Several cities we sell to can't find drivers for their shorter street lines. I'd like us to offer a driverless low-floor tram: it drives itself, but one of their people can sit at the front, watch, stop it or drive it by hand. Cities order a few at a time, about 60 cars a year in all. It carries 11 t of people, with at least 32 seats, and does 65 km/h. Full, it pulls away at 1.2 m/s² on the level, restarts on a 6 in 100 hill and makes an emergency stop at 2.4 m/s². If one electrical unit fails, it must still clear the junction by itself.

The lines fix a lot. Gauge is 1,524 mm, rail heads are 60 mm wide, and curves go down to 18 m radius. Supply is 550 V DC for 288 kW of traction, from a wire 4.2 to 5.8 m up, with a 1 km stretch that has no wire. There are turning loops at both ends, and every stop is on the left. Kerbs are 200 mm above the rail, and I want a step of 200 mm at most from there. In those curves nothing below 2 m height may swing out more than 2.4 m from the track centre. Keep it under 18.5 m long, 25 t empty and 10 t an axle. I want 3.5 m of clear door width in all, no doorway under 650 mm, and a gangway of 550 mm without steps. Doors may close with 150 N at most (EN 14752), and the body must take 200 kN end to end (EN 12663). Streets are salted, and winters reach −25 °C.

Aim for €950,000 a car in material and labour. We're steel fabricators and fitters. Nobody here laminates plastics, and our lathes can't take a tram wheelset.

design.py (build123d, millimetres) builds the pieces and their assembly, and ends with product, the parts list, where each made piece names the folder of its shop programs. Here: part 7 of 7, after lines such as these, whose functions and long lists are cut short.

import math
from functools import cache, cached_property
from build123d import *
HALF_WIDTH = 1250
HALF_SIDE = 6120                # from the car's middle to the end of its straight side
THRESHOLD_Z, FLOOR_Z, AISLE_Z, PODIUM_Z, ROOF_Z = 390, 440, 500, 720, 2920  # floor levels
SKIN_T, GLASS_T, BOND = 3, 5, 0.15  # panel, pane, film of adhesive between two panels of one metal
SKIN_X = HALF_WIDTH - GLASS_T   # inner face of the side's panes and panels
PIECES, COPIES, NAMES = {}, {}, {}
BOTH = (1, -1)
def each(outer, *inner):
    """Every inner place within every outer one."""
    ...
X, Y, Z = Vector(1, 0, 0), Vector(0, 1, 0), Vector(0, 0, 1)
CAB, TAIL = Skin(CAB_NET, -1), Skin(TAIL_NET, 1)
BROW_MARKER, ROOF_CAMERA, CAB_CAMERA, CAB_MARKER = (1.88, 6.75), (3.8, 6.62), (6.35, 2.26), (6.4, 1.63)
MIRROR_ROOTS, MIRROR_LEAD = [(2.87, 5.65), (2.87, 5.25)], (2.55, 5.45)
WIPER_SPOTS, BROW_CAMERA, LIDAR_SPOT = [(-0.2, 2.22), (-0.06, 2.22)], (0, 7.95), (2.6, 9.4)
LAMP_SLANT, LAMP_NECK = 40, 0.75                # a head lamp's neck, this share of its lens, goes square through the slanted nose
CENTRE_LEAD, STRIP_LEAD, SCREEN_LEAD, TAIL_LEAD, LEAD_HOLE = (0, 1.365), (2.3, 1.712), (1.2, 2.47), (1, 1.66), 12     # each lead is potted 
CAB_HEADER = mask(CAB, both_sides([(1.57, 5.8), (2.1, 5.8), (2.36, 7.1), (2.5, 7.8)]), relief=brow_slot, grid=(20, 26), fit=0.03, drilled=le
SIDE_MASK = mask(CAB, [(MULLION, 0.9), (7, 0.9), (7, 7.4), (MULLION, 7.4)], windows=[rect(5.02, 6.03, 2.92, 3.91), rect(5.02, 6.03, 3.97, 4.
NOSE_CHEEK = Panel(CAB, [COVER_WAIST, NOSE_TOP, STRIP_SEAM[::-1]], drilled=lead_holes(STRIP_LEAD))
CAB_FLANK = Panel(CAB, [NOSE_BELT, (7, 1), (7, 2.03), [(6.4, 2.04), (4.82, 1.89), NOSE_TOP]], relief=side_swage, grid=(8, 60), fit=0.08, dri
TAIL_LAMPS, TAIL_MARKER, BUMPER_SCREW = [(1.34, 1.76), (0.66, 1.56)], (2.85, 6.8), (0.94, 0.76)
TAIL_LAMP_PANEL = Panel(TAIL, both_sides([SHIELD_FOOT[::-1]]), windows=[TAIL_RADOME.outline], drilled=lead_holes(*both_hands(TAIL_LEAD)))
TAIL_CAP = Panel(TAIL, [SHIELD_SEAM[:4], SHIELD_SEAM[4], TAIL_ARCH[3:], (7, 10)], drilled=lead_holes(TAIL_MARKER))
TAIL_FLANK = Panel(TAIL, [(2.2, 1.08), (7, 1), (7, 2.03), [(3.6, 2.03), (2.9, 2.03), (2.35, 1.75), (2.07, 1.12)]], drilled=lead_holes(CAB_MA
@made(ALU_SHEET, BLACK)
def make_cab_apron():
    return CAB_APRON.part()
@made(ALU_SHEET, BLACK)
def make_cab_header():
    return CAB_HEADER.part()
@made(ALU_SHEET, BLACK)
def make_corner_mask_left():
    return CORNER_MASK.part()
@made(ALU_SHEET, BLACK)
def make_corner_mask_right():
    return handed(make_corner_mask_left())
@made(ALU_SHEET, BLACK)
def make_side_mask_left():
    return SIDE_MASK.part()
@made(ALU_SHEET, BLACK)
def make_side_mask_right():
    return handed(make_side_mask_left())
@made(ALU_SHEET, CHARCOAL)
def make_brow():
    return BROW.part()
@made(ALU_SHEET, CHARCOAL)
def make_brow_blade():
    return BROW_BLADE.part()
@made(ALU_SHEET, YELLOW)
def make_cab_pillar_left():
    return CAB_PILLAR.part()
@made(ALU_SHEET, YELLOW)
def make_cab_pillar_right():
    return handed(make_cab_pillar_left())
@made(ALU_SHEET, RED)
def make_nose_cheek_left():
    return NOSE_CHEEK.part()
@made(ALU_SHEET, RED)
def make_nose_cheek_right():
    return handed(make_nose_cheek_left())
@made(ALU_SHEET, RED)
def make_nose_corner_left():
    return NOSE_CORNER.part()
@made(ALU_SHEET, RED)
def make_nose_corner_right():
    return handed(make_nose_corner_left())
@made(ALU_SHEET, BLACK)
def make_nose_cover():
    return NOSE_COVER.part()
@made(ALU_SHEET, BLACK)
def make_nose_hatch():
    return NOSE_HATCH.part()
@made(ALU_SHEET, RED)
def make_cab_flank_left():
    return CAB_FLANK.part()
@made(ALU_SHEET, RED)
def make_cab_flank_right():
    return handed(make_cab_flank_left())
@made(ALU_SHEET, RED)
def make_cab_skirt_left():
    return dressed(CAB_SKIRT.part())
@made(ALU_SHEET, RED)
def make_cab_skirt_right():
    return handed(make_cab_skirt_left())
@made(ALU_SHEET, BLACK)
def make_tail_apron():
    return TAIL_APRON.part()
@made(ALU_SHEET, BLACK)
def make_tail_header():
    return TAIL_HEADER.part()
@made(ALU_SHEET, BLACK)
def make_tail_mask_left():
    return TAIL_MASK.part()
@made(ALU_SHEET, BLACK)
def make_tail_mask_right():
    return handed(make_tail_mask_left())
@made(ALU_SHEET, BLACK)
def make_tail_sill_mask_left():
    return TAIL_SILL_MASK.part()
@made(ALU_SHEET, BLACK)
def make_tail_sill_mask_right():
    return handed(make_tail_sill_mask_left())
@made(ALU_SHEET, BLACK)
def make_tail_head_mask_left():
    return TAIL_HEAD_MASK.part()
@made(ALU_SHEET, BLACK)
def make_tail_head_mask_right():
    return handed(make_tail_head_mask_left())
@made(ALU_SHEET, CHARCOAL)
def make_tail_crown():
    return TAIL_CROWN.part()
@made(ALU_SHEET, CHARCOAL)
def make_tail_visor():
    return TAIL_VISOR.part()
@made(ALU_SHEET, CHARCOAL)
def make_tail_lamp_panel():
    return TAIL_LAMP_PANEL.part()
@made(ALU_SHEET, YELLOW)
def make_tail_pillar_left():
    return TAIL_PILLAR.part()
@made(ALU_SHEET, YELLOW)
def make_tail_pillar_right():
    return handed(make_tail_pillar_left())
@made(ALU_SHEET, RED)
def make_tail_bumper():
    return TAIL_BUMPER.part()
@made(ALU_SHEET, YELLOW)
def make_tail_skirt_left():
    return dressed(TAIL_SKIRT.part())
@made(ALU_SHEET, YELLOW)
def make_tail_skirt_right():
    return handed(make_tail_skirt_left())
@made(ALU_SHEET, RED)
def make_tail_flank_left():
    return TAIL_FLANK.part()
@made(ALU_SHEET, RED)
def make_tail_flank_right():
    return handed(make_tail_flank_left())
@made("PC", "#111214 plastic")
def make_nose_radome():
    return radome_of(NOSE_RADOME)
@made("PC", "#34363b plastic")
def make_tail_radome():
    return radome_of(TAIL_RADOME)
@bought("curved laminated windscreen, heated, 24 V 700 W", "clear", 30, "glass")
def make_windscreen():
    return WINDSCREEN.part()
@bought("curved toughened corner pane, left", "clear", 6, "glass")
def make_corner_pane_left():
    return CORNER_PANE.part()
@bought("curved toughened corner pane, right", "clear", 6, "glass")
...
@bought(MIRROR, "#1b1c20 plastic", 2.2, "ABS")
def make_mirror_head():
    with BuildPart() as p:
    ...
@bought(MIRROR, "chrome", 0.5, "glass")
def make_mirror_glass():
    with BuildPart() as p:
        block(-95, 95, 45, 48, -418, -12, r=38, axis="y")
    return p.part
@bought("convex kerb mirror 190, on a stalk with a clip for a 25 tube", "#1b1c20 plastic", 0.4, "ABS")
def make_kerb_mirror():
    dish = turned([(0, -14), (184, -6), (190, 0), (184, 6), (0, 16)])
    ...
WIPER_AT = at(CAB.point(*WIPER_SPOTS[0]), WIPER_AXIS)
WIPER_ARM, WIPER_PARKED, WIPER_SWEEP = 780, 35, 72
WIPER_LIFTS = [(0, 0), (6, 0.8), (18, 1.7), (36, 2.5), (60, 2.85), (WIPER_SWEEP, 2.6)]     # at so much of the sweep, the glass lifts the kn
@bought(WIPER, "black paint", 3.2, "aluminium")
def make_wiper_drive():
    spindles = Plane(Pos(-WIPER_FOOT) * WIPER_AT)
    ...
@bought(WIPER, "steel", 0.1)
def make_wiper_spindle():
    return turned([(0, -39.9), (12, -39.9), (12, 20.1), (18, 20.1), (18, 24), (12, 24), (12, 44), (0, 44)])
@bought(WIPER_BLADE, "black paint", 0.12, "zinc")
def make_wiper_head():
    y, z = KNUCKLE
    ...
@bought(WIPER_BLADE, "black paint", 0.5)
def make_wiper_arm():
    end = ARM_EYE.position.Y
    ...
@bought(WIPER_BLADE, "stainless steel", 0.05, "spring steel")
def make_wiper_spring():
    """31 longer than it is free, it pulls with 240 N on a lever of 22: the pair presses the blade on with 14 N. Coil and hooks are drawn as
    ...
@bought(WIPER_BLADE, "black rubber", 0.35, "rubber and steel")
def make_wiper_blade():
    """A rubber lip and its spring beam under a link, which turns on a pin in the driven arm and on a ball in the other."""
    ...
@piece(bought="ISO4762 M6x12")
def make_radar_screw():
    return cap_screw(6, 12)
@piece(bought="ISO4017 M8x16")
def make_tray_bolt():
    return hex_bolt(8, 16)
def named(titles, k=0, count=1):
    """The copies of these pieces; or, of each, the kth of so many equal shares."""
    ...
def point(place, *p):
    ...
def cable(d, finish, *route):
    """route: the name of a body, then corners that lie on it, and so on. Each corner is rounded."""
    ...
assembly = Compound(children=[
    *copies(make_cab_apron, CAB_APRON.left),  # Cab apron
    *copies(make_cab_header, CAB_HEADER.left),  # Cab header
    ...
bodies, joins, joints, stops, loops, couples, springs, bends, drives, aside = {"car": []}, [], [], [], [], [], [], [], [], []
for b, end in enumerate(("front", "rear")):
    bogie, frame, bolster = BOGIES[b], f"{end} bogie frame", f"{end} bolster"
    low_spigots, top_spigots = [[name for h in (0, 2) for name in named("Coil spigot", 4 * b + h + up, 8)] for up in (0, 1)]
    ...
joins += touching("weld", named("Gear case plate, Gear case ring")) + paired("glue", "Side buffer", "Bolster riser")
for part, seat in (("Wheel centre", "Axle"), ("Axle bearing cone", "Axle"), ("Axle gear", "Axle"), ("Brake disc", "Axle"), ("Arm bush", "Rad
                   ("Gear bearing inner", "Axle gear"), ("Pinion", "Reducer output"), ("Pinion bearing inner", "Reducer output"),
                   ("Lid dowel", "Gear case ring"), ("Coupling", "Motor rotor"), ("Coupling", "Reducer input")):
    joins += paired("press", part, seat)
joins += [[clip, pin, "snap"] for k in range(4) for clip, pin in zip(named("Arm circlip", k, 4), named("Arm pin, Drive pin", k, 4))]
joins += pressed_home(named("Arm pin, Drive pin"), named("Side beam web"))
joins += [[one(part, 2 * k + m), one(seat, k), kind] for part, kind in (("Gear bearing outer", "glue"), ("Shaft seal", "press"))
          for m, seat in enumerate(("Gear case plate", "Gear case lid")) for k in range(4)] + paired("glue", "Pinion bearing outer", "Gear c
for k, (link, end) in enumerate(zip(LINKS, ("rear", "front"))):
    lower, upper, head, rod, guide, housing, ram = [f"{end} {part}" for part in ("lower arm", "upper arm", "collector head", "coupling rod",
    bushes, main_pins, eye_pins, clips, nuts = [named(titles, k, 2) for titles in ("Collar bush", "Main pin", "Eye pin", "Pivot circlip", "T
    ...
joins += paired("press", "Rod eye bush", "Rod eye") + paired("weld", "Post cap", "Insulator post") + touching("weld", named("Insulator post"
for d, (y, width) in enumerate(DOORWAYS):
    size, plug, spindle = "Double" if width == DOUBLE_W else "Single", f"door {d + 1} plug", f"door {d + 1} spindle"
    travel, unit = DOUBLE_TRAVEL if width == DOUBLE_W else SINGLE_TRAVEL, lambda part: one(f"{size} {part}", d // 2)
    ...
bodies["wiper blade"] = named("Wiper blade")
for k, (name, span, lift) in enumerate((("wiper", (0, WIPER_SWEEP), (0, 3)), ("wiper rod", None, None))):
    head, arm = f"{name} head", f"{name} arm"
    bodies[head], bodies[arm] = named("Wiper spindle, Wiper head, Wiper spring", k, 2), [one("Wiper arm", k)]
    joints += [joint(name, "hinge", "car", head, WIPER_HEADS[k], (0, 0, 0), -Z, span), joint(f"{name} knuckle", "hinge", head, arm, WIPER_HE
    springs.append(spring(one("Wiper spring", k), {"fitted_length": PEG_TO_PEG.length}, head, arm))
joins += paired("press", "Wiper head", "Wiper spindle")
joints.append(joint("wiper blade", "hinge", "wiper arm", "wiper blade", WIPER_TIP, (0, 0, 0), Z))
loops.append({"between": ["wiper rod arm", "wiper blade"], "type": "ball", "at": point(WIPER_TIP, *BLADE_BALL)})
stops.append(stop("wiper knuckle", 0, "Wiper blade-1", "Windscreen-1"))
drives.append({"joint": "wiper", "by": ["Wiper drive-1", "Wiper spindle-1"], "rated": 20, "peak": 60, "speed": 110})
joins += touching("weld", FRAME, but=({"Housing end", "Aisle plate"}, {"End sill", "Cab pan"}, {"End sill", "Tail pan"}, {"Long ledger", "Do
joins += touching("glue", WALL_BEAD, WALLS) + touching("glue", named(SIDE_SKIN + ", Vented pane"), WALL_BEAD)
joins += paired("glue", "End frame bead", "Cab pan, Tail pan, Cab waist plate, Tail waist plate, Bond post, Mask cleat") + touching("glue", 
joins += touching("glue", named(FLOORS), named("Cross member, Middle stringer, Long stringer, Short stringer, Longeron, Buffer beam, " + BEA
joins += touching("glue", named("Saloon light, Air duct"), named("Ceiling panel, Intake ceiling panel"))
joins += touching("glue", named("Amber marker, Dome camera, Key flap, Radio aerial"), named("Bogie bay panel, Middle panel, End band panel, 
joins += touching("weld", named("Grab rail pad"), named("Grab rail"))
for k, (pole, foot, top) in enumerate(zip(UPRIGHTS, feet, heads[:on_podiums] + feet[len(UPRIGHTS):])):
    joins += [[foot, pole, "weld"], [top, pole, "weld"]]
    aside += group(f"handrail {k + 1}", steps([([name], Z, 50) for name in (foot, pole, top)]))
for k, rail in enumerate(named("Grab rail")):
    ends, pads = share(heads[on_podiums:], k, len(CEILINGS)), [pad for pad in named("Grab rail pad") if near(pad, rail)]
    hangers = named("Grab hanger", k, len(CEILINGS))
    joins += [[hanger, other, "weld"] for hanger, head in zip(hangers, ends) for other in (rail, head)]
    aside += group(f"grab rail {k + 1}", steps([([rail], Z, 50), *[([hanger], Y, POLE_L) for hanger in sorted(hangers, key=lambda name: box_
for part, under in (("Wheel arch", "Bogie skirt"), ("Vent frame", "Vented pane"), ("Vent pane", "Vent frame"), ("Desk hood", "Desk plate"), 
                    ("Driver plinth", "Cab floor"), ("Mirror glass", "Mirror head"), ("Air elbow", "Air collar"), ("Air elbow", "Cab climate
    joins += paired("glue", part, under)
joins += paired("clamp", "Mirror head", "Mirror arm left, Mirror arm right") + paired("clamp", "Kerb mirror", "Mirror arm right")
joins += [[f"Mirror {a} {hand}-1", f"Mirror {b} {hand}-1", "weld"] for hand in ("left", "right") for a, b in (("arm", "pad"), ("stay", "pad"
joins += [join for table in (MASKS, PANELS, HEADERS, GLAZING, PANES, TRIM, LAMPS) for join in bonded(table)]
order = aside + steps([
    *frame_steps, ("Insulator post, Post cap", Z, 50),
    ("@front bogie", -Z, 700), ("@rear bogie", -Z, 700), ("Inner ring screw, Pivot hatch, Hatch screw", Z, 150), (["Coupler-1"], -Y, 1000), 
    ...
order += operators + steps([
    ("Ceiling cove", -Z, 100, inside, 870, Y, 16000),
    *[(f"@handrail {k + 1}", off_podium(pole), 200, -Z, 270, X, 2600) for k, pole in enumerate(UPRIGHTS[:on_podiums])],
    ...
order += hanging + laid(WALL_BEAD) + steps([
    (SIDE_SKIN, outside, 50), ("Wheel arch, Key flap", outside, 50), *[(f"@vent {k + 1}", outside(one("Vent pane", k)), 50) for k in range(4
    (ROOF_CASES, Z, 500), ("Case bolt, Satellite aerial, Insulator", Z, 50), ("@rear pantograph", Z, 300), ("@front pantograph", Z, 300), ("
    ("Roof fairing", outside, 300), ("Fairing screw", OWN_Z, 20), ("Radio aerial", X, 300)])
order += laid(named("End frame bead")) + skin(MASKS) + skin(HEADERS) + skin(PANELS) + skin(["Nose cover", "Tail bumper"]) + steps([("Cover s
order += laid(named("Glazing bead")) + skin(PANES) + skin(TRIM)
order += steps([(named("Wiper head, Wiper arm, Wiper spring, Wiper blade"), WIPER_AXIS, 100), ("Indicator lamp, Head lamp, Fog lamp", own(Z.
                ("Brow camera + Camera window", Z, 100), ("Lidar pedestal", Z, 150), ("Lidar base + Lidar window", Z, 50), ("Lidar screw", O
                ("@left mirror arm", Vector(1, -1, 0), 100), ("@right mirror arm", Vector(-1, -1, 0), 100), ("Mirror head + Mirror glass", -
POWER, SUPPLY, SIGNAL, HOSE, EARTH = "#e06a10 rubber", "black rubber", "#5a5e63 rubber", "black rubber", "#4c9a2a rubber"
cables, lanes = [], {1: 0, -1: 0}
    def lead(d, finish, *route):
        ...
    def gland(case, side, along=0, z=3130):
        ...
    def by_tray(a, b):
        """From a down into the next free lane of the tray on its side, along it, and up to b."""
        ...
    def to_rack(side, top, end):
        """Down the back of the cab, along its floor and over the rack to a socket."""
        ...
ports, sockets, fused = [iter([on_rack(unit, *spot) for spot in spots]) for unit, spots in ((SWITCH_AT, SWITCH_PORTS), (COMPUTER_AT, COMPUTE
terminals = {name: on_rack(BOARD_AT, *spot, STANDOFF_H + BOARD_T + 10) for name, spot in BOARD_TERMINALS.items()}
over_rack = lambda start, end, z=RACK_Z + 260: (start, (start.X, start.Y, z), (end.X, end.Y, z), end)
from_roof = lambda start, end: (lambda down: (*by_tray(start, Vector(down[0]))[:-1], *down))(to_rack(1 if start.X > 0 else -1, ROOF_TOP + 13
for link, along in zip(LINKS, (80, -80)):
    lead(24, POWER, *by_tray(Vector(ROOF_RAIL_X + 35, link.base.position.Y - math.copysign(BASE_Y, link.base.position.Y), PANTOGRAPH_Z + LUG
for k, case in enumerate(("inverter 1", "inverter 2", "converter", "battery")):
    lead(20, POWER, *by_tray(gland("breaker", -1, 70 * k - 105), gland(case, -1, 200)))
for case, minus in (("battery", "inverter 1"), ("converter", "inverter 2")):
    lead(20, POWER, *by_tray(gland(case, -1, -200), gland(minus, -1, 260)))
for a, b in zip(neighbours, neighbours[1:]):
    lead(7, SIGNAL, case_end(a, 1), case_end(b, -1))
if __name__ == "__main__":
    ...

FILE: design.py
    for a, b in (("cab climate", "inverter 1"), ("accumulator", "inverter 2")):
        lead(7, SIGNAL, *by_tray(gland(a, 1, 160), gland(b, 1, 380)))
    for case in ("inverter 1", "inverter 2"):
        lead(20, POWER, *by_tray(gland(case, 1, 300), gland("resistor", 1, 80 if case[-1] == "1" else -80)))
    for k, case in enumerate(("climate", "cab climate", "accumulator")):
        lead(16, SUPPLY, *by_tray(gland("converter", 1, 100 * k - 100), gland(case, 1)))
    for link, end in zip(LINKS, ("rear", "front")):
        plug = Vector(point(link.actuator, 0, 40, -100))
        lower, upper, head, eye_x = f"{end} lower arm", f"{end} upper arm", f"{end} collector head", HEAD_HALF - HEAD_EYE_T / 2
        # two copper braids of 95 mm2 carry the line current past each pivot, and two of 50 mm2 from each strip
        for n in (0, 24):
            lead(14, "copper", point(link.base, -BASE_IN - CHEEK_T, -140 - n, -90), point(link.base, -180 - n, -140 - n, -90), point(link.base, -180 - n, -90, 90),
                 lower, point(link.lower, -180 - n, 200 + n, 0), point(link.lower, -38, 200 + n, 0))
            cables.append(cable(14, "copper", lower, *[point(link.lower, x, KNEE_WEB - 80 - n, 20) for x in (32, 150 + n)], point(link.lower, 150 + n, LOWER_ARM, 30),
                                upper, *[point(link.upper, x, *yz(KNUCKLE_NOSE + UPPER_WAY * (150 + n))) for x in (150 + n, 25)]))
        for s in BOTH:
            cables.append(cable(14, "copper", upper, *[point(link.upper, s * eye_x, 48 - UPPER_ARM, z) for z in (-22, -100)], head, *[point(link.head, s * (eye_x - 100), 0, z) for z in (-100, -SHAFT_D / 2)]))
            for m, e in enumerate((-1, 1)):
                x = s * (460 + 8 * e)
                cables.append(cable(10, "copper", f"collector strip {2 * LINKS.index(link) + m + 1}", point(link.head, x, e * (STRIP_Y - 25), STRIP_Z + 10), head, *[point(link.head, x, 0, z) for z in (STRIP_Z + 10, SHAFT_D / 2)]))
        lead(8, SUPPLY, *by_tray(gland("accumulator", -1, 40 if end == "rear" else 70), Vector(-ROOF_RAIL_X, plug.Y, 3060)), (0, plug.Y, 3060), f"{end} actuator", plug)
    CONTACT_X = CASE_X[3] + 34      # leads and hoses enter from above, and so stay 30 inside the skirts at full swivel
    STRAP_X, STRAP_Y, STRAP_Z = (1130, 1030), (1000, 1160), 610     # the earth strap hangs over the middle of its contact's swing, with a bow of slack for swivel and rebound
    RETURN_BOW, RETURN_Z = [(1165, 480), (1165, 1100), (CONTACT_X, 1100)], 660      # so does the return lead, above it
    for k, half in enumerate(HALVES):
        side, case, arms = (1, -1)[k % 2], f"inverter {k // 2 + 1}", f"radius arms {k + 1}"
        here = lambda *p: point(half, *p)

        def riser(source, dx, dy, z):
            top = Vector(here(RISER_X + dx, dy, z))
            if source == case:
                start = gland(case, side, dy * side - 240, z)
                return start, (side * 720, start.Y, z), (side * 940, top.Y, z), top, here(RISER_X + dx, dy, 540)
            return *by_tray(gland(source, side, -100 - 20 * k), top), here(RISER_X + dx, dy, 540)
        lead(30, POWER, *riser(case, 0, 17, 3080), here(RISER_X, -330, 480), here(1090, -330, 260), arms, here(MOTOR_X, -90, 260), here(MOTOR_X, -70, 450), here(MOTOR_X, MOTOR_FACE - 420, 450))
        lead(7, SIGNAL, *riser(case, 22, -6, 3050), here(1170, -280, 450), arms, here(1110, -200, 200), here(1110, MOTOR_FACE - MOTOR_L, 220))
        lead(16, SUPPLY, *riser(case, -19, -11, 3110), here(RISER_X, 300, 560), *[here(x, y, RETURN_Z) for x, y in RETURN_BOW],
             arms, *[here(CONTACT_X, AXLE_Y - 22, z) for z in (RETURN_Z, AXLE_Z + 60)])
        lead(11, SUPPLY, *riser("accumulator", -4, -25, 3030), here(1070, -430, 500), f"track brake {k + 1}", here(1040, -300, 100), here(MAGNET_X + MAGNET_HALF, -300, 100))
        if side > 0:
            lead(12, EARTH, *[here(STRAP_X[0], STRAP_Y[0], z) for z in (PODIUM_UNDER, STRAP_Z)], *[here(x, STRAP_Y[1], STRAP_Z) for x in STRAP_X],
                 arms, *[here(CONTACT_X, AXLE_Y + 22, AXLE_Z + z) for z in (240, 60)])
        for unit, e in [(tray.position, math.copysign(1, (half.inverse() * tray).position.Y)) for tray in TRAYS if tray.position.X * side > 0 and abs(tray.position.Y - half.position.Y) < 2000]:
            lead(8, SUPPLY, *riser("accumulator", 13 if e > 0 else 0, -21 if e > 0 else -7, 3010), here(RISER_X, e * 1330, 600), here(1100, e * 1330, 190), here(1100, e * 1485, 190),
                 here(TRAY_X + 62, e * 1485, 190), here(TRAY_X + 62, e * 1485, TRAY_Z - 80), here(TRAY_X + 62, e * 1570, TRAY_Z - 80))
    # three flat copper shunts carry the return current over each wheel's cushion to its tyre
    for k, wheel in enumerate(WHEELS):
        for place in each([wheel], [Rot(0, 0, 15 + 120 * n) for n in range(3)]):
            cables.append(cable(4, "copper", f"axle {k // 2 + 1}", *[point(place, r, 0, z + 2) for r, z in ((228, 84), (250, 84), (255, WHEEL_W), (284, WHEEL_W))]))
    HOSE_X, HOSE_Z = (1200, 1090), 595      # the brake hoses run under the arch beams, over the swing of the gear cases, and turn back to their callipers in a bow of slack
    for half, end in ((HALVES[0], "front"), (HALVES[3], "rear")):
        here = lambda *p: point(half, *p)
        for s, x, bow in ((1, TRAY_X - 50, 500), (-1, TRAY_X - 74, -1050)):
            lead(12, HOSE, here(x, 1570, TRAY_Z - 80), here(x, 1485, TRAY_Z - 80), here(x, 1485, 170), here(-s * 1110, 1485, 170), here(-s * 1110, 1300, 170), here(-s * HOSE_X[0], 1300, HOSE_Z),
                 *[here(-s * out, bow, HOSE_Z) for out in HOSE_X], f"{end} bogie frame", *[here(-s * (DISC_X + 95), s * (CALLIPER_Y + 215), AXLE_Z + z) for z in (200, 65)])
    for sander, pipe in zip(TRAYS, SAND_PIPES[::-1]):
        outlet, inlet = Vector(point(sander, 0, -130, 170)), Vector(point(pipe, *SAND_PIPE["corners"][0]))
        low = outlet - Z * 110
        lead(24, HOSE, outlet, low + Z * 46, low + X * math.copysign(46, inlet.X), (inlet.X, low.Y, low.Z), inlet - Y * 80, inlet)
    lead(16, SUPPLY, *from_roof(gland("accumulator", -1, 120), next(fused)))
    lead(6, SIGNAL, *from_roof(gland("accumulator", 1, 220), terminals["brakes"]))
    lead(8, SIGNAL, *from_roof(gland("breaker", 1, 0), terminals["breaker"]))
    lead(8, SIGNAL, *from_roof(gland("battery", -1, 0), terminals["battery"]))
    lead(6, SIGNAL, *from_roof(gland("inverter 1", -1, 380), terminals["enable"]))
    lead(6, SIGNAL, *by_tray(gland("inverter 1", -1, 410), gland("inverter 2", -1, 380)))
    for case in ("inverter 1", "inverter 2"):
        lead(7, SIGNAL, *from_roof(gland(case, -1, 320), next(sockets)))
    lead(6, SIGNAL, (80, roof_y("battery"), MOUNT_Z + 415), *from_roof(Vector(CASE_HALF + 60, roof_y("battery"), MOUNT_Z + 415), next(sockets)))
    radio = Vector(RADIO_AERIAL) + Vector(-30, -700, 20)
    lead(6, SIGNAL, radio, radio - X * 60, *from_roof(Vector(radio.X - 60, radio.Y, 3130), next(sockets)))
    for name, start in (("supply", next(fused)), ("watchdog", next(sockets)), ("button", Vector(point(DESK_SPOTS[4], 0, 0, -47))), ("reverse", Vector(point(DESK_SPOTS[3], 7, 0, -18)))):
        lead(6, SIGNAL, *over_rack(start, terminals[name]))
    for finish, start, end in ((SIGNAL, sockets, ports), (SIGNAL, sockets, fused), (SUPPLY, fused, sockets), (SUPPLY, fused, ports)):
        lead(8, finish, *over_rack(next(start), next(end)))
    for spot in DESK_SPOTS[:4]:
        lead(6, SIGNAL, *over_rack(Vector(point(spot, 0, 0, -18)), next(sockets), RACK_Z + 300))
    gong = Vector(point(END_FRAMES[0], 0, GONG_Y + GONG_LEAD[1], GONG_Z))
    lead(6, SUPPLY, gong, (0, gong.Y, FLOOR_Z + 100), *over_rack(Vector(0, DESK_Y + 230, FLOOR_Z + 100), next(fused)))
    lead(10, SUPPLY, CAB.under(*SCREEN_LEAD, 2), CAB.under(*SCREEN_LEAD, 60), *over_rack(Vector(330, DESK_Y - 270, 1190), next(fused)))
    lead(7, SUPPLY, point(WIPER_AT, -190, 0, -110), point(WIPER_AT, -260, 0, -110), *over_rack(Vector(-330, DESK_Y - 300, 1170), next(fused)))
    lead(7, SUPPLY, (-400, 45 - HALF_SIDE - DISPLAY_BOLT[1], 2660), (-400, 200 - HALF_SIDE - DISPLAY_BOLT[1], 2660), *to_rack(-1, 2660, next(fused)))
    for k in range(3):
        for place in head_lamps(k):
            neck = [Vector(point(place * Rot(0, LAMP_SLANT, 0), 0, 0, -depth)) for depth in (LAMP_BACK, LAMP_BACK + 50)]
            behind = Vector(neck[1].X, DESK_Y - 90 + 20 * k, neck[1].Z)
            lead(6, SUPPLY, *neck, *over_rack(behind, next(fused), RACK_Z + 220))
    for place in RADARS[:2]:
        lead(6, SIGNAL, point(place, 0, -16, 50), point(place, 0, -70, 50), *[(2.5 * place.position.X, place.position.Y + y, WAIST_Z + 60) for y in (70, 260)],
             *over_rack(Vector(2.5 * place.position.X, DESK_Y - 180, WAIST_Z + 60), next(ports)))
    COVE_X, COVE_Z = CEILING_RAIL[1] + 35, 2785
    in_cove = lambda side, y, z, end: ((side * COVE_X, y, z), (side * COVE_X, -HALF_SIDE - 70, z), *to_rack(side, z, end))
    lead(6, SIGNAL, point(RADARS[2], 0, -16, 50), point(RADARS[2], 0, -70, 50), point(RADARS[2], 300, -70, 50), (520, 8000, 1150), (700, 7280, COVE_Z), *in_cove(1, HALF_SIDE + 100, COVE_Z + 10, next(ports)))
    lead(6, SUPPLY, point(TAIL_DISPLAY, -300, -22, 340), point(TAIL_DISPLAY, -300, -120, 340), (-540, 7960, 1400), (-700, 7280, COVE_Z), *in_cove(-1, HALF_SIDE + 100, COVE_Z + 10, next(fused)))
    lead(6, SIGNAL, CAMERA_FOOT, CAB.under(*BROW_CAMERA, 120), (500, -6600, 3080), *to_rack(1, 3080, next(ports)))

    for side in BOTH:
        flip = lambda p: Vector(side * p.X, p.Y, p.Z)
        lead(8, SIGNAL, (side * LIDAR_AT.X, LIDAR_AT.Y, BRIDGE_Z + PEDESTAL_H), (side * LIDAR_AT.X, LIDAR_AT.Y, 3120), (side * LIDAR_AT.X, -6600, 3120), *to_rack(side, 3120, next(ports)))
        lead(6, SIGNAL, flip(CAB.point(*ROOF_CAMERA)), flip(CAB.under(*ROOF_CAMERA, 50)), (side * 1000, -7000, 3000), *to_rack(side, 3000, next(ports)))
        lead(6, SIGNAL, flip(SIDE_MASK.point(*CAB_CAMERA)), flip(CAB.under(*CAB_CAMERA, 70)), (side * 900, DESK_Y + 430, 1060), *over_rack(Vector(side * 430, DESK_Y + 430, 1060), next(ports)))
        way = (ARM_TIP - ARM_BEND).normalized()
        beside_arm = [p + way.cross(Z) * 18 for p in (MIRROR_TOP, ARM_TIP - Z * 50, ARM_TIP - way * 50, ARM_BEND)]
        lead(5, SUPPLY, *map(flip, (*beside_arm, CAB.under(*MIRROR_LEAD, -30), CAB.under(*MIRROR_LEAD, 100))), (side * 640, -7300, 2600), *to_rack(side, 2600, next(fused)))
        for y in pair(BAND_CAMERA[0]):
            lead(6, SIGNAL, (side * PANEL_X, y, BAND_CAMERA[1] - 25), *in_cove(side, y, COVE_Z, next(ports)))
        lamp_z = CEILING_Z - LINING_T - 9
        ends = [CEILING_PITCH * (k - 2.5) + y for k in range(6) for y in pair(900)]
        lead(6, SUPPLY, (side * LIGHT_X, ends[0], lamp_z), (side * LIGHT_X, ends[0] - 30, lamp_z), (side * LIGHT_X, ends[0] - 70, CEILING_Z - 50), (side * LIGHT_X, -HALF_SIDE - 70, CEILING_Z - 50), *to_rack(side, CEILING_Z - 50, next(fused)))
        for a, b in zip(ends[1::2], ends[2::2]):
            lead(6, SUPPLY, (side * LIGHT_X, a, lamp_z), (side * LIGHT_X, b, lamp_z))
    for d, (y, width) in enumerate(DOORWAYS):
        lead(7, SUPPLY, (790, y, PLUG_ROD_Z), *in_cove(1, y, PLUG_ROD_Z, next(fused)))
        end = y + OPERATOR_HALF[width] + 187
        lead(8, SUPPLY, f"door {d + 1} plug", (SPINDLE_X, end, SPINDLE_Z), (SPINDLE_X, end + 80, SPINDLE_Z), "car", (880, end + 260, SPINDLE_Z), *in_cove(1, end + 60, SPINDLE_Z + 8 * d, next(fused)))
        lugs, behind = [y + v for v in lug_y(width)], WALL_IN - 8
        for s, lug in zip((-1, 1), lugs):
            jamb = y + s * width / 2
            lead(4, SIGNAL, *[(CURTAIN_X, jamb - s * 6, CURTAIN_Z + CURTAIN[1] + z) for z in (0, 40)], (behind, jamb - s * 6, 2240), (behind, jamb + s * 8, 2280), (behind, jamb + s * 8, 2772), (behind, lug + s * 20, 2772))
        lug = min(lugs, key=lambda v: abs(v - HANDLE_Y[d]))
        lead(6, HOSE, (HANDLE_X - 24, HANDLE_Y[d] + 15, HANDLE_Z + HANDLE_HALF[1]), (HANDLE_X - 24, HANDLE_Y[d] + 15, 2783), (HANDLE_X - 24, lug + math.copysign(50, HANDLE_Y[d] - lug), 2783))
    # both loops run from the board along the cove, through each doorway in turn
    contacts = [[(800, y + v, PLUG_ROD_Z + 25), (800, y + v, 2800)] for y, _ in DOORWAYS for v in pair(8)]
    handles = [[(HANDLE_X - 22, y + v, HANDLE_Z + HANDLE_HALF[1]), (HANDLE_X - 22, y + v, 2812)] for y in HANDLE_Y for v in (-14, -4)]
    for name, stations in (("doors", contacts), ("handles", handles)):
        z = stations[0][1][2]
        lead(5, SIGNAL, *stations[0], *in_cove(1, stations[0][1][1], z, terminals[name]))
        for a, b in zip(stations[1::2], stations[2::2]):
            lead(5, SIGNAL, *a, (COVE_X + 12, a[1][1], z), (COVE_X + 12, b[1][1], z), *b[::-1])
    for m, (d, edge, way, width) in enumerate(LEAVES):
        y, pillar = guide_middle(edge, way, width), edge + way * (width + 22)
        cables.append(cable(7, HOSE, f"door {d + 1} plug", (1088, pillar, 2730), "car", (WALL_IN - 5, pillar, 2730), (WALL_IN - 5, pillar, 1000), (GUIDE_BACK - 70, y, 780), (GUIDE_BACK - 70, y, GUIDE_Z),
                            f"leaf {m + 1} guide", (GUIDE_BACK + 10, y, GUIDE_Z)))
        ledge, top = edge + way * (SEAL_GAP + 1), LEAF_Z[1] + 1
        cables.append(cable(1.5, SIGNAL, f"leaf {m + 1}", (HALF_WIDTH + 1, edge + way * (BUTTON_AT[0] - 44), BUTTON_AT[1]), (HALF_WIDTH + 1, ledge, BUTTON_AT[1]), (SKIN_X + 2, ledge, BUTTON_AT[1] + 20),
                            (SKIN_X + 2, ledge, top), (1110, ledge, top), (1110, ledge, SPINDLE_Z), (SPINDLE_X + 75, ledge, SPINDLE_Z)))
        along = edge + way * 6
        cables.append(cable(4, SUPPLY, f"leaf {m + 1}", (FOOT_BOLT_X, edge + way * (LEADING - 18), 540), (FOOT_BOLT_X, along, 540), (STILE_IN - 3, along, 600), (STILE_IN - 3, along, 2565),
                            (1120, along, 2565), (1120, along, SPINDLE_Z - 10), (SPINDLE_X + 75, along, SPINDLE_Z - 10)))
        cables.append(cable(3, SIGNAL, f"leaf {m + 1}", (STILE_IN + 1, along, 2577), (1130, along, 2577), (1130, along, SPINDLE_Z + 10), (SPINDLE_X + 75, along, SPINDLE_Z + 10)))
    lead(5, SUPPLY, CAB.under(*CENTRE_LEAD, GLASS_T), *over_rack(Vector(0, DESK_Y - 90, CAB.point(*CENTRE_LEAD).Z), next(fused), RACK_Z + 220))
    LINING_X, OVER_DOORS = WALL_IN - SHEAR_T - 4, CANT_Z + 20
    for side in BOTH:
        flip = lambda p: Vector(side * p.X, p.Y, p.Z)
        through = lambda panel, spot, depth=70: [flip(panel.point(*spot)), flip(panel.skin.under(*spot, depth))]
        strip_lead = through(NOSE_CHEEK, STRIP_LEAD, 40)
        lead(5, SUPPLY, *strip_lead, *over_rack(Vector(side * 620, DESK_Y - 30, 950), next(fused), RACK_Z + 190))
        lead(5, SUPPLY, *through(CAB_HEADER, BROW_MARKER), (side * 700, -6900, 2990), *to_rack(side, 2990, next(fused)))
        lead(5, SUPPLY, *through(TAIL_CAP, TAIL_MARKER), *from_roof(Vector(side * 600, HALF_SIDE + 100, 3040), next(fused)))
        chain = [through(CAB_FLANK, CAB_MARKER), *[[Vector(side * x, y, MARKER_Z) for x in (PANEL_X, LINING_X)] for y in SIDE_MARKERS], through(TAIL_FLANK, CAB_MARKER)]
        lead(5, SUPPLY, *chain[0], (side * 1000, DESK_Y + 400, 935), *over_rack(Vector(side * 400, DESK_Y + 400, 935), next(fused), RACK_Z + 190))
        for a, b in zip(chain, chain[1:]):
            pillars = [y for y in sorted(s * y for y in PILLAR_Y for s in BOTH) if a[1].Y < y < b[1].Y]
            over = [(side * LINING_X, y, z) for y, z in zip(sorted(2 * pillars), (a[1].Z, OVER_DOORS, OVER_DOORS, b[1].Z))]
            lead(5, SUPPLY, *a, *over, *b[::-1])
        lead(8, SUPPLY, *through(TAIL_LAMP_PANEL, TAIL_LEAD), (side * 300, 8000, 950), (side * 470, 7940, 1400), (side * 680, 7280, COVE_Z - 12), *in_cove(side, HALF_SIDE + 100, COVE_Z - 12, next(fused)))

    def doors(plugged, opened):
        return {**{f"door {d + 1} plug": plugged * PLUG for d in range(4)}, **{f"leaf {m}": opened * travel for m, travel in ((1, SINGLE_TRAVEL), (2, DOUBLE_TRAVEL), (4, DOUBLE_TRAVEL), (6, SINGLE_TRAVEL))}}

    swivels = lambda angle: {"front swivel": angle, "rear swivel": -angle}
    foot_bolts = lambda lift: {f"leaf {m + 1} bolt": lift for m in range(len(LEAVES))}
    track_brakes = lambda drop: {f"track brake {k + 1}": -drop for k in range(4)}
    strokes = [(sweep / WIPER_SWEEP, sweep, lift) for sweep, lift in WIPER_LIFTS] + [(2 - sweep / WIPER_SWEEP, sweep, lift) for sweep, lift in WIPER_LIFTS[-2::-1]]
    arriving = [{"move": {"roll": round(3500 * math.sin(math.pi * now / 4)), "wiper": sweep, "wiper knuckle": lift, **swivels(sweep / 8), **track_brakes(MAGNET_GAP * (now > 1.25))},
                 "seconds": round(now - before, 2), "steady": True} for (before, _, _), (now, sweep, lift) in zip(strokes, strokes[1:])]

    product = {
        "name": "Driverless low-floor tram", "yearly": 60, "pieces": PIECES, "bodies": bodies, "joins": joins, "joints": joints, "stops": stops, "loops": loops,
        "couples": couples, "springs": springs, "bends": bends, "drives": drives, "cables": cables, "order": order,
        "tolerances": {"together": [["Gear case ring", "Gear case lid"]]},
        "rolls": {"along": [0, -1, 0], "wheels": [[f"axle {k + 1}", *named("Tyre", k, 4)] for k in range(4)]},
        "tools": [{"on": "Middle floor-1", "at": [0, 0, FLOOR_Z], "payload_kg": 11000}],
        "show": [*arriving,
                 {"move": foot_bolts(BOLT_STROKE), "seconds": 0.1},
                 {"move": {**doors(1, 0), **track_brakes(0)}, "seconds": 0.4},
                 {"move": {**doors(1, 1), "front pantograph": RAISED - FOLDED}, "seconds": 1.2},
                 {"move": {**doors(1, 0), "rear pantograph": FOLDED - RAISED}, "seconds": 1.2},
                 {"move": doors(0, 0), "seconds": 0.4},
                 {"move": foot_bolts(0), "seconds": 0.1},
                 {"move": {"roll": 5500}, "seconds": 1}],
        "spec": {"size": [None, 16700, None], "grams": 22_000_000, "volts": 550, "watts": 288_000}}
